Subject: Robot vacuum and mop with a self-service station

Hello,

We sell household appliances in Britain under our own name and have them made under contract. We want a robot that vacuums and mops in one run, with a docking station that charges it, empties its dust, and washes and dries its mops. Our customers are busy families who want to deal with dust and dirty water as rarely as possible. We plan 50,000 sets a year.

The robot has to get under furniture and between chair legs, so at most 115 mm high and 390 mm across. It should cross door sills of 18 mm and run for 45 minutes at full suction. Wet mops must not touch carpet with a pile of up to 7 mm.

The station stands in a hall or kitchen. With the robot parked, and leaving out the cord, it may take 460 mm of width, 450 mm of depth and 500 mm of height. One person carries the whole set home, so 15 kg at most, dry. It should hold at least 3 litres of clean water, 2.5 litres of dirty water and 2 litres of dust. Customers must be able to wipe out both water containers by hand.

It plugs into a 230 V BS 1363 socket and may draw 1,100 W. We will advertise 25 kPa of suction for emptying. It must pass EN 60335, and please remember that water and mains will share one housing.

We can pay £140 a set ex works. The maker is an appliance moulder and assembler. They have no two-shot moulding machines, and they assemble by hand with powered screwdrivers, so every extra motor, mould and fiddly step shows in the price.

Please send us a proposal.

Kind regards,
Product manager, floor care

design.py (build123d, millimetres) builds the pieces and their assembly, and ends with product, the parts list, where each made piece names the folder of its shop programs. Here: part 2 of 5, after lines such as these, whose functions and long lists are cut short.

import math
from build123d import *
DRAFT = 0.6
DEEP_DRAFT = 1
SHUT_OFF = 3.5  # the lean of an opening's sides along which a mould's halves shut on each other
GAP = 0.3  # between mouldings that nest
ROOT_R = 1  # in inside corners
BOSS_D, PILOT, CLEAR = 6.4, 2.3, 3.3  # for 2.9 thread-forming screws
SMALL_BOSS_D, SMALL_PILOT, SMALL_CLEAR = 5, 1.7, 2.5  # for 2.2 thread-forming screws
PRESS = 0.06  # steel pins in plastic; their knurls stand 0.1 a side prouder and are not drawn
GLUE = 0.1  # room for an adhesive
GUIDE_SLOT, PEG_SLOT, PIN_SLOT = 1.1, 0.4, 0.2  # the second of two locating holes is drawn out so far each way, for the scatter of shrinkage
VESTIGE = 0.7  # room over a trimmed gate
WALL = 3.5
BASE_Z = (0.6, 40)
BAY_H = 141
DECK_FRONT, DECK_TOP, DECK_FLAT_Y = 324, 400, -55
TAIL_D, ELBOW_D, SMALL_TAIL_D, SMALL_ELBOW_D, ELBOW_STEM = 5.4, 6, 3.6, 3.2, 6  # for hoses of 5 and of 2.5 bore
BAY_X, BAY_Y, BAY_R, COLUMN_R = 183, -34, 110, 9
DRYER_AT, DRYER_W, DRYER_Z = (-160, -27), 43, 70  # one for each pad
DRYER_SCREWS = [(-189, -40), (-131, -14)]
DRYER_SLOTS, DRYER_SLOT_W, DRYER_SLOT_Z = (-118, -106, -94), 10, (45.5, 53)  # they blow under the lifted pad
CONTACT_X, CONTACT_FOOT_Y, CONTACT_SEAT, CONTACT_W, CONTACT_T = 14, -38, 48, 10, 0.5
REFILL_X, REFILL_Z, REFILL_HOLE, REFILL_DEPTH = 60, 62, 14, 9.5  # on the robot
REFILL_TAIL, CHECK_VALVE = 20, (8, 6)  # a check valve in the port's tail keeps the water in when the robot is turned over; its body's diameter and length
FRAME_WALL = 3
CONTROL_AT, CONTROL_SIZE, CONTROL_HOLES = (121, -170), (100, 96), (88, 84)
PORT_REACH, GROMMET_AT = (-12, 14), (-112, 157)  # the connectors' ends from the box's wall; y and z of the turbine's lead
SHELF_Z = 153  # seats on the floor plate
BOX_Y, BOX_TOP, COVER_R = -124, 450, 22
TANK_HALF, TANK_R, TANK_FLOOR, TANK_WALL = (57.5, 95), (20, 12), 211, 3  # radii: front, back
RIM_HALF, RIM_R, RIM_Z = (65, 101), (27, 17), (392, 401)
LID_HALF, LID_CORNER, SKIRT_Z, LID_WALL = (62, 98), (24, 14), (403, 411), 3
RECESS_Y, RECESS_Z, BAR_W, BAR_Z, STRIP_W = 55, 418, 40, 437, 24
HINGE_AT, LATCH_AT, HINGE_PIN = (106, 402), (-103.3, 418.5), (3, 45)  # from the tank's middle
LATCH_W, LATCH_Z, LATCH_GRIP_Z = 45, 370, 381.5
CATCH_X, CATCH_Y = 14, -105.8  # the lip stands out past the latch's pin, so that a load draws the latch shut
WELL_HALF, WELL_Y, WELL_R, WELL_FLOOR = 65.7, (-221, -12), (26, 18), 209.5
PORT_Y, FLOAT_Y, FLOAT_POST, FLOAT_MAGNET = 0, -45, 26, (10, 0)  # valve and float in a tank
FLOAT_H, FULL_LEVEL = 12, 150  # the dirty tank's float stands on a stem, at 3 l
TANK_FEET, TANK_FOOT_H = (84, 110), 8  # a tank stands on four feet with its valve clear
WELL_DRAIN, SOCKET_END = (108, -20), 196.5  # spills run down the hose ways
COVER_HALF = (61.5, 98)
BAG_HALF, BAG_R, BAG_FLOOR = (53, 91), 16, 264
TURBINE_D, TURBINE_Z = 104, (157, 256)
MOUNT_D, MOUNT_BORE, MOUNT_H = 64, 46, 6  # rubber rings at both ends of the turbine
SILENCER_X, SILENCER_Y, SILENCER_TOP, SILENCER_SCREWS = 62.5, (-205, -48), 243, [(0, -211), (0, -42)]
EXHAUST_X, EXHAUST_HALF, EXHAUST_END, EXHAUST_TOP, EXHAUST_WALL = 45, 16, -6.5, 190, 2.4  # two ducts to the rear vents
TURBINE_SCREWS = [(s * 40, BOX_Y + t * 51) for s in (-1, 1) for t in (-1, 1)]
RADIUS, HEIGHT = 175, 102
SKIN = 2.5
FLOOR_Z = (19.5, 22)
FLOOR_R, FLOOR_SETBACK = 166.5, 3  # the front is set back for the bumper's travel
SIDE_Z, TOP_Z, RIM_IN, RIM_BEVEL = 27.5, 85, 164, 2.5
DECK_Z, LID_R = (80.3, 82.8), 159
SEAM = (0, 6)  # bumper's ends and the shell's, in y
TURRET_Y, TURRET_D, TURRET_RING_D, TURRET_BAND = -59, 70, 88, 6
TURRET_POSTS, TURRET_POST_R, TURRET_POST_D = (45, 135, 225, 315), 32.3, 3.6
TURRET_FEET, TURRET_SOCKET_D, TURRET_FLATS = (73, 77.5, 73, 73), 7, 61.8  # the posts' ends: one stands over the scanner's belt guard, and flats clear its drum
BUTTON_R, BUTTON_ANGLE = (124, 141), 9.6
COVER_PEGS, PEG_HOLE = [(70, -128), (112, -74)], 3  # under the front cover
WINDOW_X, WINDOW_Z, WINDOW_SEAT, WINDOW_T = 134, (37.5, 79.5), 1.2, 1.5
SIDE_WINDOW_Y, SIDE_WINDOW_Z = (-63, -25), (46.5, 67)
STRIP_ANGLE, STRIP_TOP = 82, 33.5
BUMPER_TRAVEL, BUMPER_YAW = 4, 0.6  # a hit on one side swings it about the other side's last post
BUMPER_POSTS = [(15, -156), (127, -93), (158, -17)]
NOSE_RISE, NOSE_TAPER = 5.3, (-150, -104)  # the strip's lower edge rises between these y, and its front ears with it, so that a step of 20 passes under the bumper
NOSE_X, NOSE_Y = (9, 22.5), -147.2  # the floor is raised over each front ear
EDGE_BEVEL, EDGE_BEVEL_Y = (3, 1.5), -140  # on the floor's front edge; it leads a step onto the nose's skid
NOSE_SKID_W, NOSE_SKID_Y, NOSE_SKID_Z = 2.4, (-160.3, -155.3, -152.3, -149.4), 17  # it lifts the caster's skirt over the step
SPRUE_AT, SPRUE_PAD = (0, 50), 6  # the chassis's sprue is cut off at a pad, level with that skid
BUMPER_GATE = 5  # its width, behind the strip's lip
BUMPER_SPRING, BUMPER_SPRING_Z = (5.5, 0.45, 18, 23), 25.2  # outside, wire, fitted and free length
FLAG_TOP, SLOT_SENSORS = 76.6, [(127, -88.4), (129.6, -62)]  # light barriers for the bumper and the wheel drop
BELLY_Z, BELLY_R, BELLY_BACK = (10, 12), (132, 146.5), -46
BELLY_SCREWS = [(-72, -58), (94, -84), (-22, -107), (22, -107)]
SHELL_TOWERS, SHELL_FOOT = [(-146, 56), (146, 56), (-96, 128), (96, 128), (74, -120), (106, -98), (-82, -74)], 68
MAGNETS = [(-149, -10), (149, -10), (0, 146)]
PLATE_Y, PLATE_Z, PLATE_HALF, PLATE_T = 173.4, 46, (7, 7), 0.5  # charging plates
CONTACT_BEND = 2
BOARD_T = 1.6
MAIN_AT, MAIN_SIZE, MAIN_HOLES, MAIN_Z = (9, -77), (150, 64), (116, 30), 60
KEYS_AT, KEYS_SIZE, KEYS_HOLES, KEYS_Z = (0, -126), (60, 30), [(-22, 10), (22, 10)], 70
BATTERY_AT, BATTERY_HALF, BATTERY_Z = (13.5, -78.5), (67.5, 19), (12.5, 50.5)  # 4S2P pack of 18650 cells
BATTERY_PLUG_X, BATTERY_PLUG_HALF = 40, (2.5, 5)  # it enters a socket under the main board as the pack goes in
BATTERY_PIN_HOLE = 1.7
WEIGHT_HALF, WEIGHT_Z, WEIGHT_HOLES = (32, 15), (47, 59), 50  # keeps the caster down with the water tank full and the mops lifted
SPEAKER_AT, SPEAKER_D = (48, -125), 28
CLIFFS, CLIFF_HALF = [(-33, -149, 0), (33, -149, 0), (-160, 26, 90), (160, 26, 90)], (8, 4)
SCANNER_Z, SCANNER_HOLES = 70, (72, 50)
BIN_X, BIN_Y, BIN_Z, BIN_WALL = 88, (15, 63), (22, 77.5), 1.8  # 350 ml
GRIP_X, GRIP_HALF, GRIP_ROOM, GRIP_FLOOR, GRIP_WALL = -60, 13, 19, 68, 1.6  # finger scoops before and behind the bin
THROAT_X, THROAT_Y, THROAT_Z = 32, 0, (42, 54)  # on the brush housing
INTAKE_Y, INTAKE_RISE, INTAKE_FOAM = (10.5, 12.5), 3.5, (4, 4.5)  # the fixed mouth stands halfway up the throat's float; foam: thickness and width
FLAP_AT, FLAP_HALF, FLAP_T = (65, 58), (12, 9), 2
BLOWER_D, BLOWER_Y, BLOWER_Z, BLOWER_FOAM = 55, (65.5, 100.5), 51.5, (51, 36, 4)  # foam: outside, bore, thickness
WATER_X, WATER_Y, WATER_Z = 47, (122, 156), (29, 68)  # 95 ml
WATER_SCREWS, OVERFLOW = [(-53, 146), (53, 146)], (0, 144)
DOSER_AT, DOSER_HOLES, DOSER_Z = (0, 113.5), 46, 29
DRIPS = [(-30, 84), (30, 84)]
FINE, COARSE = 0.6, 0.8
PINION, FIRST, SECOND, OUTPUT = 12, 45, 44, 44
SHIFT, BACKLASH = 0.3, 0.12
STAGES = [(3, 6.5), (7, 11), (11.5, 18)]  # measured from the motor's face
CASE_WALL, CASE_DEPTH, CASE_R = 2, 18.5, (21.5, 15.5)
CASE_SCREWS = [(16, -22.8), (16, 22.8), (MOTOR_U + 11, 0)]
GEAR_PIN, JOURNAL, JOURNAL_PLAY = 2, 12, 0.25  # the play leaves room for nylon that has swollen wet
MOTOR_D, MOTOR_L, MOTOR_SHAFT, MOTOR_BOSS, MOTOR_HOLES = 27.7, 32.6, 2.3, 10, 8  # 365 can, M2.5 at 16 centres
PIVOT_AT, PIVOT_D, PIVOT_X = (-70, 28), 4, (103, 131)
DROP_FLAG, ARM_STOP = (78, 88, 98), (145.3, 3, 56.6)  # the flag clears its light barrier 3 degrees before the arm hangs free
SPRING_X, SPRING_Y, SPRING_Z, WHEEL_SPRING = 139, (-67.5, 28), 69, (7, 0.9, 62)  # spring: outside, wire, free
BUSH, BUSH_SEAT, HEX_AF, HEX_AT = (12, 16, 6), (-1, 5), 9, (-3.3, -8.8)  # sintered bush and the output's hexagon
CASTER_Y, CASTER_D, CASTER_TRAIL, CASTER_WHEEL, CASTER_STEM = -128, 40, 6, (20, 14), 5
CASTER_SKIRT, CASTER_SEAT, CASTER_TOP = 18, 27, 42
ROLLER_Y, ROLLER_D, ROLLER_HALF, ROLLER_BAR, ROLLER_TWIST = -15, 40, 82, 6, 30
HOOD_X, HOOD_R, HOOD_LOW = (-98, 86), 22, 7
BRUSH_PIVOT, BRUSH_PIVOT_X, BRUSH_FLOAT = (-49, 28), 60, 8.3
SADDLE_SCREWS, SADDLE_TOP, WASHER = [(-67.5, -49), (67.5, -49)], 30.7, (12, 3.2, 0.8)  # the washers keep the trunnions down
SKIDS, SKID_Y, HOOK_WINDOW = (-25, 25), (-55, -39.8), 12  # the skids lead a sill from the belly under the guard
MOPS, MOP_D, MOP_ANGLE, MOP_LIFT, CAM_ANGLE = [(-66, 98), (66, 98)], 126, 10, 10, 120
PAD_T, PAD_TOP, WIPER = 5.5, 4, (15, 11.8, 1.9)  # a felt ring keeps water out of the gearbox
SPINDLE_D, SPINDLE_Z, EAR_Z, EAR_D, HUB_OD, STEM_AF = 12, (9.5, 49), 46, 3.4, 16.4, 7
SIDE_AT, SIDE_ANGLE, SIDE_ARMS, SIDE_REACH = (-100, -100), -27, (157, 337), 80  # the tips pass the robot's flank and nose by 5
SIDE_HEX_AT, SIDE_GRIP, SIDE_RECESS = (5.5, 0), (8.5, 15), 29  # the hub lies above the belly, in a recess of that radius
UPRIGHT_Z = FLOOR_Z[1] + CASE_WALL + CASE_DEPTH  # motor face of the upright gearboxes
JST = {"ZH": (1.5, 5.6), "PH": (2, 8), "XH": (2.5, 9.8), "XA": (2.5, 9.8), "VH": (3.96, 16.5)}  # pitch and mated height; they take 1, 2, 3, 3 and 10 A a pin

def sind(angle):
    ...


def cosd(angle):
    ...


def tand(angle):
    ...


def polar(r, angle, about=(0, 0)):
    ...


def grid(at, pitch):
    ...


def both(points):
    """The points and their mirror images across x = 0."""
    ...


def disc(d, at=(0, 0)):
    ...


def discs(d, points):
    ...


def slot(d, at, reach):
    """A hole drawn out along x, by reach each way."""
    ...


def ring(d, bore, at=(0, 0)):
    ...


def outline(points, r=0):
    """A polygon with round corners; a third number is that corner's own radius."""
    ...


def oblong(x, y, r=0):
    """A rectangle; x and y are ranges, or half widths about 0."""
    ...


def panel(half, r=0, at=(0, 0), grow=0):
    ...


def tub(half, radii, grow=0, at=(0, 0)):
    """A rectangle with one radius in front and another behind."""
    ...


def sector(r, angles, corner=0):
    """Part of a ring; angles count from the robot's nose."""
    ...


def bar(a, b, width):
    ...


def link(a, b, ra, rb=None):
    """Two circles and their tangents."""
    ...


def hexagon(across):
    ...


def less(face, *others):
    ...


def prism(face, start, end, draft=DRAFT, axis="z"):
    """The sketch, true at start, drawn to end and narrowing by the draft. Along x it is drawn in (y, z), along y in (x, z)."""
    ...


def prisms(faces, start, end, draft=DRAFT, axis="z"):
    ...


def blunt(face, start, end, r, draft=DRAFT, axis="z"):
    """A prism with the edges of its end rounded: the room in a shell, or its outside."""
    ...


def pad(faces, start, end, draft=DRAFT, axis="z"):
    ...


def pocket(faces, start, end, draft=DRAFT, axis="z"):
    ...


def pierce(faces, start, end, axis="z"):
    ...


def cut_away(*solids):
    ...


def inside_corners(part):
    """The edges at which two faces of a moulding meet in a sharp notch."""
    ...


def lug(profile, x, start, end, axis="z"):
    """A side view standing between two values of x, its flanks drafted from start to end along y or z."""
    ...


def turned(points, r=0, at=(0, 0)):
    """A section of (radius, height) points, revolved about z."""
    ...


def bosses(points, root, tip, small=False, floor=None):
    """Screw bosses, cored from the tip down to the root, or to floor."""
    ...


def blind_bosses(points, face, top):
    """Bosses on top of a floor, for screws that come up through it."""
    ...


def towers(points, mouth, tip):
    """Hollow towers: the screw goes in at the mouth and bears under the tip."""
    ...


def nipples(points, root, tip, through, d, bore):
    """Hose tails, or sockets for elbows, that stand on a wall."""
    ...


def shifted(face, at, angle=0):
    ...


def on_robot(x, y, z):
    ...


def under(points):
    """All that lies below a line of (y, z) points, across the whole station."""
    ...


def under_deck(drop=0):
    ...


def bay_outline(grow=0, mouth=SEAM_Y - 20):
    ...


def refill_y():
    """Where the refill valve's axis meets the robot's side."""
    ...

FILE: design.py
def make_turbine_housing():
    top, low, at = BAG_FLOOR - FRAME_WALL - 11, TURBINE_Z[0] - 7.5, (0, BOX_Y)
    with BuildPart() as housing:
        pad(disc(TURBINE_D + 10, at), top, low, DEEP_DRAFT)
        pad([link(((p[0] + at[0]) / 2, (p[1] + at[1]) / 2), p, 9, 5.5) for p in TURBINE_SCREWS], top, top - 3, 0)
        pocket(disc(TURBINE_D + 4.4, at), top, low + 2.5, DEEP_DRAFT)
        pad(ring(MOUNT_D + 4.4, MOUNT_D, at), low + 2, low + 5.5, DEEP_DRAFT)
        pierce([link(polar(39, a, at), polar(47, a, at), 3) for a in range(0, 360, 18)] + [disc(24, at)], low, low + 2.5)  # exhaust and leads
        pierce(discs(CLEAR, TURBINE_SCREWS), top, top - 3)
    return housing.part


def make_turbine_ring():
    with BuildPart() as mount:
        pad(ring(MOUNT_D, MOUNT_BORE), 0, MOUNT_H, 0)
    return mount.part


def silencer_outline(inset=0):
    return oblong(SILENCER_X - inset, (SILENCER_Y[0] + inset, SILENCER_Y[1] - inset), 12 - inset)


def silencer_ears(grow=0):
    return [link(at, (0, y), 4.5 + grow) for at, y in zip(SILENCER_SCREWS, (SILENCER_Y[0] + 1, SILENCER_Y[1] - 1))]


def exhaust_ducts(inset=0):
    """Two ducts to the rear vents; their mouths lean back."""
    low, half = BAY_H + WALL, EXHAUST_HALF - inset
    ducts = [blunt(oblong((s * EXHAUST_X - half, s * EXHAUST_X + half), (SILENCER_Y[1] - 12, 0)), low, EXHAUST_TOP - inset, EXHAUST_WALL + ROOT_R - inset, DEEP_DRAFT) for s in (-1, 1)]
    return [duct & prism(oblong(2 * SILENCER_X, (SILENCER_Y[0], EXHAUST_END)), low, SILENCER_TOP, SHUT_OFF) for duct in ducts]


def silencer_notch(grow=0):
    """A way for the turbine's lead."""
    return prism(panel((4, 5.6), at=(SILENCER_X - 2, GROMMET_AT[0]), grow=grow), GROMMET_AT[1] + 5 + grow, BAY_H + WALL - grow, -SHUT_OFF)


def make_silencer():
    """Stands round the turbine's housing and leads its exhaust to the vents at the back."""
    low, wall = BAY_H + WALL, FRAME_WALL
    with BuildPart() as silencer:
        add([blunt(silencer_outline(), low, SILENCER_TOP, 1.5 * wall), *exhaust_ducts()])
        pad(silencer_ears(), SHELF_Z, SHELF_Z + 2.5, 0)
        baffles = [oblong(SILENCER_X, (y - 0.9, y + 0.9)) for y in (BOX_Y - 66, BOX_Y + 61)]
        cut_away(blunt(silencer_outline(wall), low, SILENCER_TOP - wall, wall / 2).cut(*prisms(baffles, low + 24, SILENCER_TOP, -0.5)))
        fillet(inside_corners(silencer.part).filter_by(lambda edge: edge.center().Z > EXHAUST_TOP + wall), ROOT_R)
        pierce(disc(TURBINE_D + 10.6, (0, BOX_Y)), SILENCER_TOP - wall, SILENCER_TOP)
        cut_away(*exhaust_ducts(EXHAUST_WALL), silencer_notch())
        pierce(discs(CLEAR, SILENCER_SCREWS), SHELF_Z, SHELF_Z + 2.5)
    return silencer.part


def dryer_holes():
    return [(DRYER_AT[0] + s * 16, DRYER_AT[1] + s * 16) for s in (-1, 1)]


def dryer_ears(grow=0):
    return [link(p, (DRYER_AT[0], p[1]), 4.5 + grow) for p in DRYER_SCREWS]


def dryer_snout(inset=0, draft=DEEP_DRAFT):
    """Leads the air from under the fan to the slots in the bay's wall."""
    x = (DRYER_AT[0] + 4 + inset, DRYER_SLOTS[-1] + DRYER_SLOT_W / 2 + 4 - inset)
    return prism(oblong(x, (DRYER_AT[1] - 45, DRYER_AT[1] + 4 - inset)), BASE_Z[1] + WALL + 0.2 - bool(inset), DRYER_Z - 4 - inset, draft)


def dryer_limit():
    return prism(bay_outline(WALL + 1.5), BASE_Z[1], DRYER_Z, -DRAFT)


def make_dryer_duct():
    low, half = BASE_Z[1] + WALL + 0.2, (DRYER_W / 2, DRYER_W / 2)
    seat = BASE_Z[1] + 12
    with BuildPart() as duct:
        pad(panel(half, 4, DRYER_AT), low, DRYER_Z, DEEP_DRAFT)
        pad(dryer_ears(), seat, seat + 2.5, 0)
        add(dryer_snout())
        pocket(panel(half, 4, DRYER_AT, -2), low, DRYER_Z - 2, DEEP_DRAFT)
        cut_away(dryer_snout(2), dryer_limit())
        pad(discs(BOSS_D + 1.2, dryer_holes()), DRYER_Z - 10, DRYER_Z - 1, -DRAFT)
        pocket(discs(PILOT, dryer_holes()), DRYER_Z, DRYER_Z - 10)
        pierce(disc(35, DRYER_AT), DRYER_Z - 2, DRYER_Z)
        pierce(discs(CLEAR, DRYER_SCREWS), seat, seat + 2.5)
    return duct.part


def make_left_dryer_duct():
    with BuildPart() as duct:
        add(mirror(make_dryer_duct(), Plane.YZ, mode=Mode.PRIVATE))
    return duct.part


def make_refill_nozzle():
    """Along z from the bay's wall toward the robot, with a socket for an elbow behind."""
    reach, shank = BAY_Y - on_robot(REFILL_X, refill_y() - REFILL_DEPTH, REFILL_Z)[1], 4 - GLUE / 2
    socket = (SMALL_ELBOW_D + GLUE) / 2
    with BuildPart() as nozzle:
        add(turned([(socket, 0), (socket + 0.06, -ELBOW_STEM), (3.7, -ELBOW_STEM), (shank - 0.04, -4), (shank, 0), (7, 0), (7, 2), (5, 2), (2.35, reach - 6), (2.25, reach - 1), (1.8, reach), (1.1, reach)]))
    return nozzle.part


def contact_path():
    """Foot, leg, arm and turned-back tip of a station contact, as (y, z) from its screw."""
    _, y, z = on_robot(0, PLATE_Y + PLATE_T, PLATE_Z)
    nose = (y - CONTACT_FOOT_Y - 0.5, z - CONTACT_SEAT)
    return [(3.5, CONTACT_T / 2), (-5.4, CONTACT_T / 2), (-5.4, 28), nose, polar(7, 50, nose)]


def make_station_contact():
    with BuildPart() as contact:
        with BuildLine(Plane.YZ) as path:
            FilletPolyline(*contact_path(), radius=CONTACT_BEND + CONTACT_T / 2)
        with BuildSketch(Plane.XZ.offset(-contact_path()[0][0])):
            with Locations((0, CONTACT_T / 2)):
                Rectangle(CONTACT_W, CONTACT_T)
        sweep(path=path.line)
        pierce(disc(CLEAR), -1, 1)
    return contact.part


def make_control_board():
    with BuildPart() as board:
        pad(oblong(CONTROL_SIZE[0] / 2, CONTROL_SIZE[1] / 2), 0, BOARD_T, 0)
        pierce(discs(3.2, grid((0, 0), CONTROL_HOLES)), 0, BOARD_T)
    return board.part


# Tanks and dust cover, each about its own middle


def hinge_lugs(inner, outer):
    return [(s * inner, s * outer) for s in (-1, 1)]


def make_tank():
    w, (low, top) = TANK_WALL, RIM_Z
    with BuildPart() as tank:
        pad(tub(TANK_HALF, TANK_R), top, TANK_FLOOR, DEEP_DRAFT)
        fillet(tank.faces().sort_by(Axis.Z)[0].edges(), 5)
        pad(tub(RIM_HALF, RIM_R), top, low, DEEP_DRAFT)
        pad(oblong(CATCH_X, (CATCH_Y, 1 - RIM_HALF[1])), top, low, DEEP_DRAFT)
        pocket(less(tub(RIM_HALF, RIM_R, grow=-2.2), tub(TANK_HALF, TANK_R, grow=0.1)), low, top - w, DEEP_DRAFT)
        pocket(oblong(CATCH_X - 2.2, (CATCH_Y + 2.3, -RIM_HALF[1])), low, top - w, DEEP_DRAFT)
        room = prism(tub(TANK_HALF, TANK_R, grow=-w), top, TANK_FLOOR + w, DEEP_DRAFT)
        cut_away(room.fillet(5 - w, room.faces().sort_by(Axis.Z)[0].edges()))
        y, z = HINGE_AT
        for x in hinge_lugs(15, 18.5):
            pad(outline([(RIM_HALF[1] - 1, low), (y + 4, low, 3), (y + 4, z + 4, 4), (y - 4, z + 4, 4), (y - 4, top - 0.5), (RIM_HALF[1] - 1, top - 0.5)]), *x, 0, "x")
        pierce(disc(HINGE_PIN[0] - PRESS, HINGE_AT), -20, 20, "x")
        pad([ring(12, 8, at) for at in grid((0, 0), TANK_FEET)], TANK_FLOOR + 1, TANK_FLOOR - TANK_FOOT_H, DEEP_DRAFT)
        pad(disc(17, (0, PORT_Y)), TANK_FLOOR + 1, TANK_FLOOR + 6)
        pierce(disc(12, (0, PORT_Y)), TANK_FLOOR, TANK_FLOOR + 6)
        bosses([(0, FLOAT_Y)], TANK_FLOOR + w - 1, TANK_FLOOR + FLOAT_POST, floor=TANK_FLOOR + w)
        pad(oblong((-4.4, -2), (FLOAT_Y - 0.6, FLOAT_Y + 0.6)), TANK_FLOOR + FLOAT_POST, TANK_FLOOR + w - 1, -DRAFT)  # keeps the float from turning
    return tank.part


def lid_recess(grow=0, reach=80):
    """The way for the fingers across a lid; it widens from the middle to both sides."""
    y, z = RECESS_Y + grow, RECESS_Z - grow
    section = outline([(-y, z, 2 + grow), (y, z, 2 + grow), (y + 0.6, BOX_TOP + 5), (-y - 0.6, BOX_TOP + 5)])
    return [prism(section, 0, s * reach, -DRAFT, "x") for s in (-1, 1)]


def make_tank_lid():
    w, (low, ledge) = LID_WALL, SKIRT_Z
    with BuildPart() as lid:
        pad(tub(LID_HALF, LID_CORNER), ledge, BOX_TOP, DRAFT)
        fillet(lid.faces().sort_by(Axis.Z)[-1].edges(), 2)
        pad(tub(RIM_HALF, RIM_R), low, ledge, DEEP_DRAFT)
        cut_away(prism(tub(LID_HALF, LID_CORNER, grow=-w), ledge - 4, BOX_TOP - w).cut(*lid_recess(w)))
        fillet(inside_corners(lid.part).filter_by_position(Axis.Z, ledge + 1, BOX_TOP), w / 2)
        pocket(tub(RIM_HALF, RIM_R, grow=-2), low, ledge - 2.5)
        fillet(inside_corners(lid.part), ROOT_R)
        cut_away(*lid_recess())
        pierce(disc(2, (8, 0)), RECESS_Z + 1, RECESS_Z - w - 1)  # vent under the handle
        pad(oblong(BAR_W / 2, RECESS_Y + 1.5), BAR_Z, BOX_TOP, DEEP_DRAFT)  # the handle bridges the recess
        pocket(oblong(BAR_W / 2 - 4.2, RECESS_Y + 1, 2), BOX_TOP, BOX_TOP - 2, 0)
        cut_away(*[blunt(oblong(x, RECESS_Y - 0.4, 1.5), BOX_TOP - 2, BAR_Z + 2.5, ROOT_R, DEEP_DRAFT) for x in ((-BAR_W / 2 + 4.2, -0.8), (0.8, BAR_W / 2 - 4.2))])
        y, z = HINGE_AT
        for x in hinge_lugs(18.8, 22.3):
            pad(outline([(RIM_HALF[1] - 1, ledge - 0.5), (RIM_HALF[1] - 1, low), (y - 4, low), (y - 4, z - 4, 3.9), (y + 4, z - 4, 3.9), (y + 4, z + 2.5, 3.9), (y - 4, ledge - 0.5)]), *x, 0, "x")
        pierce(disc(HINGE_PIN[0] + 0.2, HINGE_AT), -23, 23, "x")
        y, z = LATCH_AT
        for x in hinge_lugs(15.5, 19):
            add(lug(outline([(-LID_HALF[1] + 1, z - 1), (y + 3, z - 1), (y + 3, z + 3, 2.95), (y - 3, z + 3, 2.95), (y - 3, low), (-RIM_HALF[1] + 1, low), (-RIM_HALF[1] + 1, ledge - 1), (-LID_HALF[1] + 1, ledge - 1)]), x, low, z + 4))
        pierce(disc(HINGE_PIN[0] - PRESS, LATCH_AT), -20, 20, "x")
    return lid.part


def make_handle_strip():
    with BuildPart() as strip:
        pad(oblong(BAR_W / 2 - 4.35, RECESS_Y + 0.85, 2), BOX_TOP - 2, BOX_TOP - 0.3, 0)
        pocket(oblong(STRIP_W / 2, RECESS_Y - 2, 1), BOX_TOP, BOX_TOP - 0.7, 0)
    return strip.part


def make_latch():
    (y, z), half = LATCH_AT, LATCH_W / 2
    inner, outer, catch = y - 3.3, y - 5.6, RIM_Z[0]
    with BuildPart() as latch:
        pad(outline([(inner, LATCH_Z), (inner, z + 3.3, 3.2), (y + 0.5, z + 3.3), (y + 0.5, z + 5.6), (outer, z + 5.6, 5.5), (outer, LATCH_Z)]), -half, half, 0, "x")
        add(prism(outline([(-half, LATCH_Z, 9), (half, LATCH_Z, 9), (half, z + 7), (-half, z + 7)]), outer - 1, y + 5, 0, "y"), mode=Mode.INTERSECT)
        for x in hinge_lugs(19.3, half):
            add(lug(outline([(inner - 1, z + 4.3), (y + 3.6, z + 4.1, 3.6), (y + 3.6, z - 4, 3.6), (inner - 1, z - 6)]), x, inner - 1, y + 4, "y"))
        pierce(disc(HINGE_PIN[0] + 0.2, LATCH_AT), -half, half, "x")
        hook = outline([(inner - 1, catch + 0.05), (y, catch - 0.07), (y + 2, catch - 1.3), (y + 2, catch - 2.3), (inner - 1, catch - 2.5)])
        add(lug(hook, (-CATCH_X, CATCH_X), inner - 1, y + 3, "y"))  # under the tank's lip, with a ramp that draws the lid down
        pad(oblong(15, (LATCH_GRIP_Z - 1, LATCH_GRIP_Z + 1), 0.9), outer + 1, outer - 3, 2, "y")
    return latch.part


def make_lid_seal():
    with BuildPart() as seal:
        pad(less(tub(RIM_HALF, RIM_R, grow=-1.7), tub(RIM_HALF, RIM_R, grow=-4.7)), RIM_Z[1] + 3, SKIRT_Z[1] - 2.5, 0)
        pad(less(tub(RIM_HALF, RIM_R, grow=-2.6), tub(RIM_HALF, RIM_R, grow=-3.8)), RIM_Z[1] + 3, RIM_Z[1] - 1, 0)  # the lip, squeezed by a quarter
    return seal.part


def make_float():
    """An air bell on the tank's post; its magnet works a reed switch under the well."""
    with BuildPart() as bell:
        add(turned([(3.8, 0), (5.2, 0), (5.3, 10.6, 0.8), (14.4, 10.6, 0.8), (14.6, 0), (16, 0), (15.8, FLOAT_H, 1.5), (3.65, FLOAT_H)]))
        pad([disc(10, FLOAT_MAGNET), oblong((-6.6, -4.2), 2.5)], 11, 0)
        pierce(disc(6 + GLUE, FLOAT_MAGNET), 0, 2)
        pocket(disc(5, FLOAT_MAGNET), 2, 10.6)
        pocket(oblong((-5.1, 0), 1.25), 0, FLOAT_H)  # runs on the post's rib
    return bell.part


def make_float_stem():
    """Runs on the dirty tank's post with the magnet in its foot: the reed is closed only while the tank is in and not full."""
    x = FLOAT_MAGNET[0]
    with BuildPart() as stem:
        add(turned([(0, 0), (5.4, 0), (5.4, FLOAT_H), (0, FLOAT_H)]))
        pad(oblong((-6.6, -4.2), 2.5), 0, FLOAT_H, 0)
        pad(oblong((4.5, x), 0.9), 0, FLOAT_H, 0)
        pad(disc(8.6, FLOAT_MAGNET), 0, 3.6, 0)
        pad(disc(3.4, FLOAT_MAGNET), 3, FULL_LEVEL - 1, 0)
        for s in (-1, 1):  # a collar and a cross for the float
            pad(oblong((x - 3.8, x + 3.8), (FULL_LEVEL - 1.6, FULL_LEVEL)), 0, s * 5, DRAFT, "y")
            for half, reach in ((3.6, 0.8), (0.8, 3.55)):
                pad(oblong((x - half, x + half), (FULL_LEVEL - 0.5, FULL_LEVEL + 9)), 0, s * reach, DEEP_DRAFT, "y")
        pocket([disc(7.6), oblong((-5.1, 0), 1.25)], 0, FLOAT_H)
        pierce(disc(6 + GLUE, FLOAT_MAGNET), 0, 2)
    return stem.part


def make_tank_socket():
    """A grommet in the well's floor that takes the tank's valve; below, a clip holds it on a barbed elbow."""
    top, low, bore = TANK_FLOOR - 0.2, WELL_FLOOR - FRAME_WALL, ELBOW_D / 2 - 0.3
    with BuildPart() as socket:
        add(turned([(3.6, top - 1.5), (4.6, top), (10, top), (10, WELL_FLOOR), (7.3, WELL_FLOOR), (7.3, low), (8.3, low), (5.5, low - 3.5), (5.5, SOCKET_END), (bore, SOCKET_END), (bore, SOCKET_END + ELBOW_STEM), (3.6, SOCKET_END + ELBOW_STEM + 1)]))
    return socket.part


def cover_recesses(grow=0):
    return [oblong((s * (BAR_W / 2 - grow), s * 90), RECESS_Y + grow, 6 + grow) for s in (-1, 1)]


def make_dust_cover():
    w = TANK_WALL
    with BuildPart() as cover:
        pad(panel(COVER_HALF, COVER_R), DECK_FRONT - 5, BOX_TOP, 0.5)
        fillet(cover.faces().sort_by(Axis.Z)[-1].edges(), 2)
        cut_away(prism(panel(COVER_HALF, COVER_R, grow=-w), DECK_FRONT - 5, BOX_TOP - w, 0.5).cut(*[blunt(face, BOX_TOP, RECESS_Z - w, 1.5 * w, DEEP_DRAFT) for face in cover_recesses(w)]))
        pocket(cover_recesses(), BOX_TOP, RECESS_Z, DEEP_DRAFT)
        fillet(inside_corners(cover.part), w / 2)
        cut_away(Pos(0, -BOX_Y) * under_deck(WALL - 1.4))
    return cover.part


def make_cover_gasket():
    with BuildPart() as gasket:
        pad(less(panel(COVER_HALF, COVER_R, grow=0.2), panel(COVER_HALF, COVER_R, grow=-4.5)), DECK_FRONT - 10, DECK_TOP, 0)
        add(Pos(0, -BOX_Y) * under_deck(WALL - 1.8), mode=Mode.INTERSECT)
        cut_away(Pos(0, -BOX_Y) * under_deck(WALL + 0.2))
    return gasket.part


# The robot's body, in its own coordinates


def half_turn(points, y, r=0):
    """A revolved section, kept within a range of y."""
    return turned(points, r) & prism(oblong(2 * RADIUS, y), 0, 2 * HEIGHT, 0)


def side_r(z):
    return RADIUS - (z - SIDE_Z) * tand(DRAFT)


def side_layer(outer, inner):
    """A skin of the robot's side, between two depths under its face."""
    return turned([(side_r(z) - depth, z) for depth, z in ((inner, SIDE_Z), (outer, SIDE_Z), (outer, TOP_Z), (inner, TOP_Z))])


def upright(at, angle):
    """Where a gearbox stands on the chassis, its motor on top."""
    return Pos(*at, UPRIGHT_Z) * Rot(0, 0, angle) * Rot(180, 0, 0)


def uprights():
    return [upright(MOPS[0], 180 + MOP_ANGLE), upright(MOPS[1], -MOP_ANGLE), upright(SIDE_AT, SIDE_ANGLE)]


def upright_screws():
    return [tuple((place * Pos(*at)).position)[:2] for place in uprights() for at in CASE_SCREWS]


def wheel_opening(s):
    half = [(106, -55), (152.3, -55), (152.3, 24.5), (129, 24.5), (129, 37.3), (106, 37.3)]
    return outline([(s * x, y) for x, y in half], 2)


def brush_opening():
    return oblong((HOOD_X[0] - 3.5, 102.8), (ROLLER_Y - 27, ROLLER_Y + 27), 2)


def cliff_outline(grow=0):
    return [shifted(panel(CLIFF_HALF, 2, grow=grow), (x, y), angle) for x, y, angle in CLIFFS]


def doser_screws():
    return both([(DOSER_HOLES / 2, DOSER_AT[1])])


def saddle_section():
    """An open fork for the brush housing's trunnion."""
    (y, z), r = BRUSH_PIVOT, 2.6
    fork = outline([(y - 4.6, FLOOR_Z[1] - 1), (y + 4.6, FLOOR_Z[1] - 1), (y + 4.4, SADDLE_TOP), (y - 4.4, SADDLE_TOP)])
    return less(fork, link(BRUSH_PIVOT, (y, z + 10), r, r + 0.15))


def bumper_slots():
    """The last two posts guide the bumper; the others have room for its swing."""
    r, pivot = SMALL_BOSS_D / 2 + 0.25, BUMPER_POSTS[2][1]
    return [panel((r + (pivot - y) * tand(BUMPER_YAW), r + BUMPER_TRAVEL / 2 - 0.2), r, (x, y + BUMPER_TRAVEL / 2)) for x, y in both(BUMPER_POSTS)]


def post_rise(at):
    return NOSE_RISE if at[1] < NOSE_Y else 0


def nose_pockets(grow=0):
    """Room under the raised floor for the strip's front ears; it is open ahead."""
    return [oblong((s * (NOSE_X[0] - grow), s * (NOSE_X[1] + grow)), (-RADIUS - 35, NOSE_Y + grow), 5 + grow) for s in (-1, 1)]


def nose_hoods():
    """The raised floor; its walls are rounded into the rest, but for the corner at the caster's well."""
    top, caster = FLOOR_Z[1], (0, CASTER_Y)
    with BuildPart() as hoods:
        pad(nose_pockets(2), top, top + NOSE_RISE)
        pad(oblong(NOSE_X[1] + 4, (-2 * RADIUS, CASTER_Y)), top, top - 1, 0)
        fillet(inside_corners(hoods.part), ROOT_R)
        pierce(disc(CASTER_D + 10, caster), top - 1, CASTER_TOP)
        pad(nose_pockets(2), top, top + NOSE_RISE)
        pierce(disc(CASTER_D + 4, caster), top - 1, CASTER_TOP)
        add(prism(disc(2 * FLOOR_R - GAP, (0, FLOOR_SETBACK)), top - 1, CASTER_TOP), mode=Mode.INTERSECT)
    return hoods.part


def weight_screws():
    return both([(WEIGHT_HOLES / 2, CASTER_Y)])


def battery_plug_at():
    return BATTERY_AT[0] + BATTERY_PLUG_X, BATTERY_AT[1]


def grip_outline(grow=0):
    return oblong((GRIP_X - GRIP_HALF - grow, GRIP_X + GRIP_HALF + grow), (BIN_Y[0] - GRIP_ROOM - grow, BIN_Y[1] + GRIP_ROOM + grow), 6 + grow)


def intake_sill():
    return THROAT_Z[0] + INTAKE_RISE - INTAKE_FOAM[1] - 2

def make_chassis():
    low, top = FLOOR_Z
    root, caster = top - 1, (0, CASTER_Y)
    with BuildPart() as chassis:
        pad(disc(2 * FLOOR_R, (0, FLOOR_SETBACK)), low, top, 0)
        add(half_turn([(160, low), (169.6, low), (174, 24.5), (173.9, SIDE_Z - 0.2), (172.2, SIDE_Z - 0.2), (172.1, 31), (170.6, 31), (170.4, 24.2, 2), (168.4, top, 2), (160, top)], (SEAM[1], 200)))

        # Wells for the battery, the caster, the bin and the wheels
        pad(panel(BATTERY_HALF, 2, BATTERY_AT, 2.8), root, BATTERY_Z[1] + 2.5)
        cut_away(blunt(panel(BATTERY_HALF, 0.7, BATTERY_AT, 0.7), low, BATTERY_Z[1] + 0.3, ROOT_R))
        pad(disc(CASTER_D + 6, caster), root, CASTER_SEAT + SKIN, DEEP_DRAFT)
        pad(disc(9.5, caster), CASTER_TOP, CASTER_SEAT + 1, -DRAFT)
        cut_away(blunt(disc(CASTER_D + 2, caster), low, CASTER_SEAT, ROOT_R, DEEP_DRAFT))
        pad(less(bin_outline(2.1), bin_outline(0.7)), 74, root, -DRAFT)
        pocket(oblong(THROAT_X + 6, (BIN_Y[0] - 4, BIN_Y[0])), intake_sill(), 75, -2)
        pocket(grip_outline(GRIP_WALL + GAP), GRIP_FLOOR - GRIP_WALL - GAP, 75, -2)
        pocket(oblong(BLOWER_D / 2, (BIN_Y[1], BIN_Y[1] + 3)), BLOWER_Z - BLOWER_D / 2 - 0.5, 75, -2)
        pocket(oblong((FLAP_AT[0] - 11, FLAP_AT[0] + 11), (BIN_Y[0] - 4, BIN_Y[0])), FLAP_AT[1] - 10, 75, -2)  # air for the bin's flap
        well = [(103.7, -30), (105.2, -30), (105.2, 38), (153, 38), (153, -55), (154.5, -55), (154.5, 39.5), (103.7, 39.5)]
        pad([outline([(s * x, y) for x, y in well]) for s in (-1, 1)], 64, root, -DRAFT)
        towers(SHELL_TOWERS, low, SHELL_FOOT)
        roots = inside_corners(chassis.part).filter_by_position(Axis.Z, top - 0.1, top + 0.1)
        fillet([edge for edge in roots.filter_by_position(Axis.X, -154, 154) if edge.length > 5], ROOT_R)  # but for the walls' ends, and the faces that run out at the floor's edge
        pierce([brush_opening(), wheel_opening(-1), wheel_opening(1)], low, top)

        # Wheel suspension and brush pivots
        y = SPRING_Y[1]
        pad(discs(4, both([(SPRING_X, y + 2.3)])), SPRING_Z + 4, root, -DRAFT)  # the springs hook round these pegs
        pad([oblong((s * SPRING_X - 0.7, s * SPRING_X + 0.7), (y + 2.3, 39)) for s in (-1, 1)], SPRING_Z - 3, root, -DRAFT)
        lugs = [(PIVOT_X[0] - 3.3, PIVOT_X[0] - 0.45), (PIVOT_X[1] + 0.45, PIVOT_X[1] + 3.3)]
        pad([oblong((s * a, s * b), (PIVOT_AT[0] - 4.6, PIVOT_AT[0] + 4.6)) for s in (-1, 1) for a, b in lugs], PIVOT_AT[1] + 4.5, root, -DRAFT)
        for s in (-1, 1):
            pierce(disc(PIVOT_D + 0.15, PIVOT_AT), s * (PIVOT_X[0] - 4), s * (PIVOT_X[1] + 4), "x")
            pad(saddle_section(), s * (BRUSH_PIVOT_X + 0.4), s * (BRUSH_PIVOT_X + 3.2), 0, "x")

        # The nose: its raised floor, its bevelled edge and the skid; then the bumper's guides
        add(nose_hoods())
        cut_away(*[blunt(face, low, low + NOSE_RISE, ROOT_R, SHUT_OFF) for face in nose_pockets()])
        run, rise = EDGE_BEVEL
        cut_away(Pos(0, FLOOR_SETBACK) * half_turn([(FLOOR_R - 2 * run, low - rise), (FLOOR_R + run, low - rise), (FLOOR_R + run, low + 2 * rise)], (-RADIUS, EDGE_BEVEL_Y)))
        skid = outline(list(zip(NOSE_SKID_Y, (low, NOSE_SKID_Z, NOSE_SKID_Z, low), (0, 3, 3, 0))))
        add(lug(skid, (-NOSE_SKID_W / 2, NOSE_SKID_W / 2), low, NOSE_SKID_Z))
        pierce(bumper_slots(), low, top + NOSE_RISE)
        x, y = BUMPER_POSTS[2][0], BUMPER_POSTS[2][1] + SMALL_BOSS_D / 2 + BUMPER_SPRING[2]
        seat = [(154, y), (x + 3.1, y), (x + 3.1, y - 10), (x + 4.5, y - 10), (x + 4.5, y + 1.8), (154, y + 1.8)]
        pad([outline([(s * u, v) for u, v in seat]) for s in (-1, 1)], root, 29)

        # Seats for the sensors, the speaker and the blower
        pad(cliff_outline(1.5), root, top + 6)
        pierce(cliff_outline(GLUE / 2), low + 1.2, top + 6)
        pierce(cliff_outline(-1.2), low, top)
        pad(ring(SPEAKER_D + 3, SPEAKER_D + GAP, SPEAKER_AT), root, top + 3, 0)
        pierce(discs(2.5, [polar(7, a, SPEAKER_AT) for a in range(0, 360, 60)]), low, top)
        pad(oblong(9, (CASTER_Y - 21, CASTER_Y - 19.4)), 68, CASTER_SEAT + 1, -DRAFT)
        pad([oblong(BLOWER_D / 2 + 3, (y - 0.7, y + 0.7)) for y in (BLOWER_Y[0] + 6, BLOWER_Y[1] - 6)], BLOWER_Z, root, -DRAFT)
        pierce(disc(BLOWER_D, (0, BLOWER_Z)), BLOWER_Y[0], BLOWER_Y[1], "y")
        pad(oblong(10, (BLOWER_Y[1] + 0.3, BLOWER_Y[1] + 1.7)), 38, root, -DRAFT)

        # The sprue's pad, screw bosses and holes
        pad(disc(SPRUE_PAD, SPRUE_AT), NOSE_SKID_Z, low, -50)
        pocket(disc(SPRUE_PAD - 2, SPRUE_AT), NOSE_SKID_Z + top - low, top, -50)  # dished, to keep the wall even
        blind_bosses(BELLY_SCREWS, low, low + 10)
        bosses(grid(MAIN_AT, MAIN_HOLES), BATTERY_Z[1] + 1.5, MAIN_Z, floor=BATTERY_Z[1] + 1.2)
        bosses(WATER_SCREWS + doser_screws(), root, WATER_Z[0], floor=low + 1.2)
        bosses(SADDLE_SCREWS, root, SADDLE_TOP, floor=low + 0.9)
        bosses(weight_screws(), root, WEIGHT_Z[0], floor=CASTER_SEAT + 3)
        nipples(DRIPS, root, top + 8, low, SMALL_TAIL_D, 1.8)
        pierce(discs(SMALL_CLEAR, upright_screws()) + discs(JOURNAL + 0.6, [*MOPS, SIDE_AT]), low, top)
        pierce(discs(WIPER[0], MOPS), top - WIPER[2] + 0.4, top)
        pierce(discs(8, [(0, sum(BIN_Y) / 2), OVERFLOW]), low, top)  # drain the bin's well and the water tank's overflow
        pierce(disc(CASTER_STEM + 0.15, caster), CASTER_SEAT, CASTER_TOP)
        pierce(panel(BATTERY_PLUG_HALF, 0.5, battery_plug_at(), 2.3), BATTERY_Z[1], BATTERY_Z[1] + 3)  # for the battery's socket
    return chassis.part


def bin_outline(grow=0):
    return oblong(BIN_X + grow, (BIN_Y[0] - grow, BIN_Y[1] + grow), 6 + grow)


def button_outline(grow=0):
    spare = math.degrees(grow / BUTTON_R[0])
    return sector((BUTTON_R[0] - grow, BUTTON_R[1] + grow), (0.2 - BUTTON_ANGLE - spare, BUTTON_ANGLE - 0.2 + spare), 1.5)


def button_slot():
    return sector((BUTTON_R[0] - GAP, BUTTON_R[1] + GAP), (-2 * BUTTON_ANGLE, 2 * BUTTON_ANGLE), 1.5)


def key_screws():
    return [(KEYS_AT[0] + x, KEYS_AT[1] + y) for x, y in KEYS_HOLES]


def peg_holes():
    """A hole and a slot locate the front cover by its front pegs; the rear ones have room all round."""
    first, second = both(COVER_PEGS[:1])
    return [disc(PEG_HOLE, first), slot(PEG_HOLE, second, PEG_SLOT), *discs(PEG_HOLE + 2 * PEG_SLOT, both(COVER_PEGS[1:]))]


def plate_seats():
    return [panel(PLATE_HALF, 2, (s * CONTACT_X, PLATE_Z), 0.15) for s in (-1, 1)]


def rear_holes():
    """Leads of the charging plates, the refill valve, the rear sensor and the exhaust."""
    vents = [oblong((84, 122), (z - 1.25, z + 1.25), 1.25) for z in range(44, 72, 6)]
    return [*discs(5, both([(CONTACT_X, PLATE_Z)])), disc(REFILL_HOLE, (REFILL_X, REFILL_Z)), panel((8, 4), 3, (0, 68)), *vents]


def turret_posts(at=(0, 0)):
    return [polar(TURRET_POST_R, a, at) for a in TURRET_POSTS]


def make_upper_shell():
    (low, top), turret = DECK_Z, (0, TURRET_Y)
    with BuildPart() as shell:
        pad(disc(2 * LID_R + 1), low, top, 0)
        wall = [(side_r(81.5) - SKIN, 81.5), (RADIUS - SKIN, SIDE_Z), (RADIUS, SIDE_Z), (side_r(TOP_Z - RIM_BEVEL), TOP_Z - RIM_BEVEL), (172, TOP_Z)]
        add(half_turn([(LID_R - 1, low), (RIM_IN + 2.2, low), (RIM_IN + 2.3, 82.6), (170.8, 82.6), *wall, (RIM_IN + 0.2, TOP_Z), (RIM_IN, top), (LID_R - 1, top)], (SEAM[1], 200)))
        pad(grip_outline(GRIP_WALL), low + 1, GRIP_FLOOR - GRIP_WALL, DEEP_DRAFT)
        pocket(grip_outline(), top, GRIP_FLOOR, DEEP_DRAFT)
        pocket(bin_outline(0.7), low, GRIP_FLOOR - GRIP_WALL, -DRAFT)
        for at, foot in zip(turret_posts(turret), TURRET_FEET):
            pad(disc(TURRET_SOCKET_D, at), low, foot)
            pierce(disc(TURRET_POST_D + 1.5 * GLUE, at), foot, top)
        pierce([disc(TURRET_D - 6, turret), bin_outline(0.7), button_slot(), *peg_holes()], low, top)
        pocket(disc(TURRET_D - 6, turret), low, min(TURRET_FEET), -DRAFT)
        bosses(SHELL_TOWERS, low + 1, SHELL_FOOT, floor=low)
        bosses(grid(turret, SCANNER_HOLES), low + 1, SCANNER_Z + 2.5, floor=low + 1)
        bosses(key_screws(), low + 1, KEYS_Z + BOARD_T, floor=low)
        pad(discs(12.5, MAGNETS), low + 1, low - 3.2)
        pierce(discs(9.4, MAGNETS), top, low)
        pierce(discs(6 + GLUE, MAGNETS), low, low - 2)
        pad([panel((6.4, 3.9), at=at) for at in both(SLOT_SENSORS)], low + 1, low - 2.5, 0)
        pierce([panel((5, 2.5), at=at, grow=GLUE / 2) for at in both(SLOT_SENSORS)], low, low - 2.5)
        pad([oblong(8, (y - 0.8, y + 0.8)) for y in (BLOWER_Y[0] + 6, BLOWER_Y[1] - 6)], low + 1, BLOWER_Z + BLOWER_D / 2, 0)  # hold the blower down
        pad([panel((1.2, 4), at=at) for at in both([ARM_STOP[:2]])], ARM_STOP[2], low + 1, -DRAFT)  # bear on the wheel arms under a load from above
        pierce(plate_seats(), RADIUS + 1, PLATE_Y, "y")
        cut_away(*[hole & side_layer(-1, SKIN + 1) for hole in prisms(rear_holes(), RADIUS + 1, 110, 0, "y")])
    return shell.part


def ring_relief(grow=0):
    """Room under the edges of cover and lid for the turret ring's gate."""
    return prism(disc(TURRET_RING_D + 2 * (VESTIGE + grow), (0, TURRET_Y)), DECK_Z[1] + 1.2, DECK_Z[1] - 1, -SHUT_OFF)


def top_disc():
    return turned([(0, DECK_Z[1]), (LID_R, DECK_Z[1]), (LID_R, TOP_Z - 0.8), (LID_R - 1.2, TOP_Z), (0, TOP_Z)]) - ring_relief()


def make_front_cover():
    with BuildPart() as cover:
        add(top_disc())
        pierce([oblong(RADIUS, (TURRET_Y - GAP, RADIUS)), disc(TURRET_RING_D + GAP, (0, TURRET_Y)), button_slot()], DECK_Z[1], TOP_Z)
        pad(discs(PEG_HOLE - GLUE, both(COVER_PEGS)), DECK_Z[1], DECK_Z[0], 0)
    return cover.part


def make_top_lid():
    with BuildPart() as lid:
        add(top_disc())
        pierce([oblong(RADIUS, (-RADIUS, TURRET_Y + GAP)), disc(TURRET_RING_D + 2 * GAP, (0, TURRET_Y))], DECK_Z[1], TOP_Z)
        pad(discs(9, MAGNETS), DECK_Z[1], DECK_Z[0] + 0.1, 2)
        pierce(discs(6 + GLUE, MAGNETS), DECK_Z[0], DECK_Z[0] + 2.1)
    return lid.part


def key_at(side):
    return polar(sum(BUTTON_R) / 2, side * BUTTON_ANGLE - 90)


def make_button():
    flange = DECK_Z[0] - GAP
    with BuildPart() as button:
        pad(button_outline(), flange, TOP_Z, DEEP_DRAFT)
        pad(sector((BUTTON_R[0] - 1.6, BUTTON_R[1] + 1.6), (0.2 - BUTTON_ANGLE, BUTTON_ANGLE - 0.2)), flange - 1.2, flange, 0)
        cut_away(blunt(button_outline(-1.4), flange - 1.2, TOP_Z - 1.6, 0.7, DEEP_DRAFT))
        pad(disc(3, key_at(0)), KEYS_Z + BOARD_T + 5, TOP_Z - 1, -DRAFT)
    return button.part


def make_turret_ring():
    with BuildPart() as collar:
        add(turned([(30.8, DECK_Z[0] + 0.5), (31.85, DECK_Z[0] + 0.5), (31.85, DECK_Z[1]), (TURRET_RING_D / 2, DECK_Z[1]), (TURRET_RING_D / 2, TOP_Z - 0.3), (38, TOP_Z - 0.8), (30.8, TOP_Z - 0.3)]))
        pierce([link(polar(TURRET_POST_R - 3, a), polar(TURRET_POST_R, a), TURRET_POST_D / 2 + GLUE) for a in TURRET_POSTS], DECK_Z[0], TOP_Z)
    return collar.part


def make_turret_cap():
    """Its posts are bonded with acrylic adhesive in the ring and the deck's sockets, and bear a knock at full speed; the accelerometer reports it."""
    r, top, low = TURRET_D / 2 - 0.5 - GLUE, HEIGHT - 0.5 - GLUE, HEIGHT - TURRET_BAND
    with BuildPart() as cap:
        add(turned([(0, top - 2), (r - 2.9, top - 2), (r - 2.8, low), (r, low), (r - 0.06, top, 1.2), (0, top)]))
        for at, foot in zip(turret_posts(), TURRET_FEET):
            pad(disc(TURRET_POST_D - 2 * (DECK_Z[0] - foot) * tand(DRAFT), at), foot, top - 1.9, -DRAFT)
        pocket(disc(TURRET_FLATS), DECK_Z[0], min(TURRET_FEET), -DRAFT)
    return cap.part


def make_turret_disc():
    """The spun-finished aluminium top; its underside is at z = 0."""
    r, t = TURRET_D / 2, 0.5
    with BuildPart() as top:
        add(turned([(0, 0), (r - t, 0, 1.2), (r - t, t - TURRET_BAND), (r, t - TURRET_BAND), (r, t, 1.2 + t), (0, t)]))
    return top.part


def front_window(grow=0):
    return oblong(WINDOW_X + grow, (WINDOW_Z[0] - grow, WINDOW_Z[1] + grow), 5 + grow)


def side_window(grow=0):
    return oblong((SIDE_WINDOW_Y[0] - grow, SIDE_WINDOW_Y[1] + grow), (SIDE_WINDOW_Z[0] - grow, SIDE_WINDOW_Z[1] + grow), 4 + grow)


def front_eye():
    return oblong(11, (48, 70), 3)


def bumper_webs():
    """From each screw post out to the bumper's wall."""
    ends = [(x, -math.sqrt(173.3**2 - x * x)) for x, _ in BUMPER_POSTS[:2]] + [(math.sqrt(173.3**2 - BUMPER_POSTS[2][1] ** 2), BUMPER_POSTS[2][1])]
    return [bar(a, b, 1.2) for a, b in zip(both(BUMPER_POSTS), both(ends))]


def bumper_flags(grow=0):
    return [bar((x, y + SMALL_BOSS_D / 2), (x, y - 14), 1.2 + 2 * grow) for x, y in both(BUMPER_POSTS[1:2])]


def bumper_room():
    """The opening inside the bumper's rim; the webs' edges lean with it, as the mould shuts off there."""
    return prism(disc(2 * RIM_IN), TOP_Z - 2, 0, 3)


def make_bumper():
    foot, post_top, inside = FLOOR_Z[0] - 0.2, 31, bumper_room()
    with BuildPart() as bumper:
        wall = [(side_r(81.5) - 2.7, 81.5), (RADIUS - 2.7, SIDE_Z), (RADIUS, SIDE_Z), (side_r(TOP_Z - RIM_BEVEL), TOP_Z - RIM_BEVEL), (172, TOP_Z)]
        add(half_turn([(RIM_IN, 83), (170.6, 83), *wall, (RIM_IN + 0.2, TOP_Z)], (-200, SEAM[0])))
        add([web - inside for web in prisms(bumper_webs(), SIDE_Z, TOP_Z - 2, -DRAFT)])
        add([flag & inside for flag in prisms(bumper_flags(), FLAG_TOP, post_top - 0.5, -DRAFT)])
        for at, web in zip(both(BUMPER_POSTS), bumper_webs()):
            low, sole, top = (z + post_rise(at) for z in (foot, FLOOR_Z[1] + 0.2, post_top))
            add(prism(web, top, sole, -DRAFT) & inside)
            for end in (low, top):
                pad(disc(SMALL_BOSS_D, at), sole, end)
            pocket(disc(SMALL_PILOT, at), low, low + 9)
        seat = side_layer(-1, WINDOW_SEAT + GLUE)
        cut_away(prism(front_window(0.15), -RADIUS - 2, -90, 0, "y") & seat, prism(side_window(0.15), -RADIUS - 2, -150, 0, "x") & seat)
        pierce(front_eye(), -RADIUS - 1, -170, "y")
        pierce(side_window(-3), -RADIUS - 1, -157, "x")
    return bumper.part


def make_front_window():
    with BuildPart() as window:
        add(side_layer(WINDOW_SEAT - WINDOW_T, WINDOW_SEAT))
        add(prism(front_window(), -RADIUS - 2, -90, 0, "y"), mode=Mode.INTERSECT)
    return window.part


def make_side_window():
    with BuildPart() as window:
        add(side_layer(WINDOW_SEAT - WINDOW_T, WINDOW_SEAT))
        add(prism(side_window(), -RADIUS - 2, -150, 0, "x"), mode=Mode.INTERSECT)
    return window.part


def strip_relief():
    edge = FLOOR_Z[0] - 2.2
    return under([(-RADIUS - 40, edge + NOSE_RISE), (NOSE_TAPER[0], edge + NOSE_RISE), (NOSE_TAPER[1], edge)])


def make_bumper_strip():
    top, seat = SIDE_Z - 0.1, FLOOR_Z[0] - 0.2
    with BuildPart() as strip:
        add(half_turn([(166, seat - 2), (170.4, seat - 2), (174.6, 22.5), (174.7, top), (171.95, top), (171.8, 22.5), (169.4, seat), (166, seat)], (-200, SEAM[0])))
        add(half_turn([(174, top - 1.4), (176.6, top - 1.4), (176.5, STRIP_TOP - 0.6), (176, STRIP_TOP), (175.2, STRIP_TOP), (175.1, top), (174, top)], (-200, -RADIUS * cosd(STRIP_ANGLE))))
        cut_away(strip_relief(), half_turn([(160, seat - 3), (169.4, seat - 3), (169.4, top), (160, top)], (-200, NOSE_TAPER[1])))  # the inner flange ends where the edge starts to rise
        for at in both(BUMPER_POSTS):
            z, reach = seat + post_rise(at), 173 if post_rise(at) else 165
            pad(link(at, tuple(Vector(*at).normalized() * reach)[:2], 3.5, 4).intersect(disc(2 * 173.5)).face(), z - 2, z, 0)
            pierce(disc(SMALL_CLEAR, at), z - 2, z)
        pocket(panel((BUMPER_GATE / 2 + 0.5, VESTIGE - 0.1), at=(0, -RADIUS)), STRIP_TOP, top)  # room for the bumper's gate
    return strip.part


def make_bottom_cover():
    (low, top), (flat, rim), edge = BELLY_Z, BELLY_R, FLOOR_Z[0]
    with BuildPart() as cover:
        add(half_turn([(0, low), (flat, low), (rim, edge - 1.5), (rim, edge), (rim - 1.6, edge), (flat - 0.6, top), (0, top)], (-200, BELLY_BACK)))
        pad(oblong(104, (BELLY_BACK - 1.8, BELLY_BACK - 0.1)), top - 1, edge)
        pad([panel((1, BATTERY_HALF[1] - 2), at=(BATTERY_AT[0] + x, BATTERY_AT[1])) for x in (-50, 0, 50)], top - 1, BATTERY_Z[0], 0)
        towers(BELLY_SCREWS, low, edge)
        pad([oblong((x - 3.4, x + 3.4), (SKID_Y[0] - 3, BELLY_BACK - 1)) for x in SKIDS], top - 0.5, top + 1.5, 0)
        pierce([oblong((x - 1.9, x + 1.9), (SKID_Y[0] - 1.5, BELLY_BACK)) for x in SKIDS], low, top - 0.2)  # the skids' noses tuck in here
        notches = [link((0, CASTER_Y), (0, -RADIUS), CASTER_D / 2 + 1.5), link(SIDE_AT, tuple(1.3 * v for v in SIDE_AT), SIDE_RECESS)]
        pierce(notches + [oblong((s * 105, s * RADIUS), (-56, 0)) for s in (-1, 1)], low, edge)
    return cover.part


def make_balance_weight():
    with BuildPart() as weight:
        pad(panel(WEIGHT_HALF), 0, WEIGHT_Z[1] - WEIGHT_Z[0], 0)
        pierce(discs(3.5, both([(WEIGHT_HOLES / 2, 0)])), 0, WEIGHT_Z[1])
    return weight.part


def make_charging_plate():
    with BuildPart() as plate:
        pad(panel(PLATE_HALF, 2), 0, PLATE_T, 0)
    return plate.part


def make_refill_valve():
    """A silicone grommet with a funnel for the station's nozzle; its flange follows the robot's side."""
    place, r = Plane((REFILL_X, refill_y(), REFILL_Z), z_dir=(0, 1, 0)).location, REFILL_HOLE / 2 + 0.3
    with BuildPart() as valve:
        add(place * turned([(0, 6), (r, 6), (r, -5.5), (r + 0.7, -5.5), (6, -8), (3.6, -13), (2.6, -14), (2.4, -REFILL_TAIL), (0, -REFILL_TAIL)]))
        cut_away(side_layer(-9, -1))
        add(place * prism(disc(REFILL_HOLE + 4), -6, 6, 0) & side_layer(-1, 0))
        cut_away(place * turned([(0, 7), (5.1, 7), (5, -1), (2, -5), (1.95, -11), (1.2, -12), (1.1, -REFILL_TAIL - 1), (0, -REFILL_TAIL - 1)]))
    return valve.part


def make_main_board():
    with BuildPart() as board:
        pad(oblong(MAIN_SIZE[0] / 2, MAIN_SIZE[1] / 2), 0, BOARD_T, 0)
        pierce(discs(3.2, grid((0, 0), MAIN_HOLES)), 0, BOARD_T)
        x, y = (a - b for a, b in zip(battery_plug_at(), MAIN_AT))
        pierce(discs(BATTERY_PIN_HOLE, [(x, y + n * JST["VH"][0]) for n in (-1, 0, 1)]), 0, BOARD_T)
    return board.part


def make_button_board():
    with BuildPart() as board:
        pad(oblong(KEYS_SIZE[0] / 2, KEYS_SIZE[1] / 2), 0, BOARD_T, 0)
        pierce(discs(3.2, KEYS_HOLES), 0, BOARD_T)
    return board.part


# Gears and gearboxes: z runs along the shafts from the motor's face, x from the output to the motor


def gear(teeth, module, shift=0, phase=0):
    """Involute teeth of 20 degrees; with phase 0 a tooth points along x."""
    pitch = module * teeth / 2
    base, root, tip = pitch * cosd(20), pitch - module * (1.25 - shift), pitch + module * (1 + shift)
    involute = lambda r: math.degrees(math.tan(a := math.acos(base / r)) - a)
    thick = module * (math.pi / 2 + 2 * shift * tand(20)) - BACKLASH / 2
    half = lambda r: math.degrees(thick / 2 / pitch) + involute(pitch) - involute(max(r, base))
    start = max(root, base)
    flank = [start, (start + tip) / 2, tip]
    edges = []
    for k in range(teeth):
        a = 360 * (k + phase) / teeth
        rise, fall = ([polar(r, a + s * half(r)) for r in radii] for s, radii in ((-1, flank), (1, flank[::-1])))
        foot, next_foot, next_start = polar(root, a + half(root)), polar(root, a + 360 / teeth - half(root)), polar(start, a + 360 / teeth - half(root))
        edges += [Edge.make_three_point_arc(*rise), Edge.make_line(rise[2], fall[0]), Edge.make_three_point_arc(*fall)]
        steps = [fall[2], foot, next_foot, next_start] if base > root else [foot, next_foot]
        edges += [Edge.make_line(p, q) for p, q in zip(steps, steps[1:])]
    return Face(Wire(edges))


def make_motor_pinion():
    with BuildPart() as pinion:
        pad(gear(PINION, FINE, SHIFT, 0.5), STAGES[0][0] - 0.4, STAGES[0][1] + 0.4, 0)
        pierce(disc(MOTOR_SHAFT - PRESS), 0, 8)
    return pinion.part


def compound_gear(teeth, stage, pinion, start, end):
    """A wheel of the fine module at one stage, with a pinion for the next."""
    with BuildPart() as wheel:
        pad(gear(teeth, FINE, -SHIFT), *stage, 0)
        pocket(ring(FINE * teeth - 6, 6), stage[0], stage[1] - 1.8, 2)
        pad(pinion, stage[1], end, 0)
        pad(disc(4.6), start, stage[0] + 0.1, 0)
        pierce(disc(GEAR_PIN + 0.15), start, end)
    return wheel.part


def make_first_gear():
    return compound_gear(FIRST, STAGES[0], gear(PINION, FINE, SHIFT, 0.5), CASE_WALL + 0.2, STAGES[1][1] + 0.2)


def make_second_gear():
    return compound_gear(SECOND, STAGES[1], gear(PINION, COARSE, SHIFT, 0.5), STAGES[1][0] - 0.2, CASE_DEPTH - 0.2)


def output_wheel(hub):
    pad(gear(OUTPUT, COARSE, -SHIFT), *STAGES[2], 0)
    pocket(ring(COARSE * OUTPUT - 6.5, hub), STAGES[2][1], STAGES[2][0] + 2.4, 2)


def shaft_gear(play, journal, hex_at):
    """The last wheel of a train, with a collar, a journal and a hexagon."""
    low, top = STAGES[2]
    with BuildPart() as output:
        output_wheel(JOURNAL + 2)
        pad(disc(JOURNAL + 2), top - 0.1, top + 0.3, 0)
        pad(disc(JOURNAL - 0.05), top, top + 2.4, 0)
        pad(disc(JOURNAL + 2), low + 0.1, journal[0], 2)
        pad(disc(JOURNAL - play), *journal, 0)  # a short seat without draft, in a polished bore of the mould
        pad(disc(JOURNAL - play), journal[1], hex_at[0], 10)
        pad(hexagon(HEX_AF), *hex_at)
        pocket(disc(7.6), top + 2.4, hex_at[0] + 2.5, DEEP_DRAFT)
        pierce(disc(PILOT), hex_at[1], hex_at[0] + 3)
    return output.part


def make_output_gear():
    return shaft_gear(JOURNAL_PLAY, (BUSH_SEAT[1] + 0.2, BUSH_SEAT[0] + 0.7), HEX_AT)


def make_side_gear():
    return shaft_gear(0.05, (STAGES[2][0] - 0.3, SIDE_HEX_AT[0] + 2), SIDE_HEX_AT)


def cam_ramps():
    """Two helical ramps, each ending at a post: forward the spindle's ears stay low, in reverse they climb."""
    foot, rise = EAR_Z - 2.2, MOP_LIFT / CAM_ANGLE
    inner, outer = SPINDLE_D / 2 - 1, HUB_OD / 2 + 1
    sections = [Wire.make_polygon([(*polar(r, a), z) for r, z in ((inner, foot - 4), (outer, foot - 4), (outer, foot + rise * a), (inner, foot + rise * a))]) for a in range(-30, 151, 15)]
    post = outline([polar(EAR_D / 2 / sind(30), 150), *(polar(12, a, polar(EAR_D / 2 / sind(30), 150)) for a in (CAM_ANGLE, 180))])
    ramp = Solid.make_loft(sections).fuse(prism(post, foot - 4, EAR_Z + MOP_LIFT + 1.5, 0))
    return [ramp, Rot(0, 0, 180) * ramp]
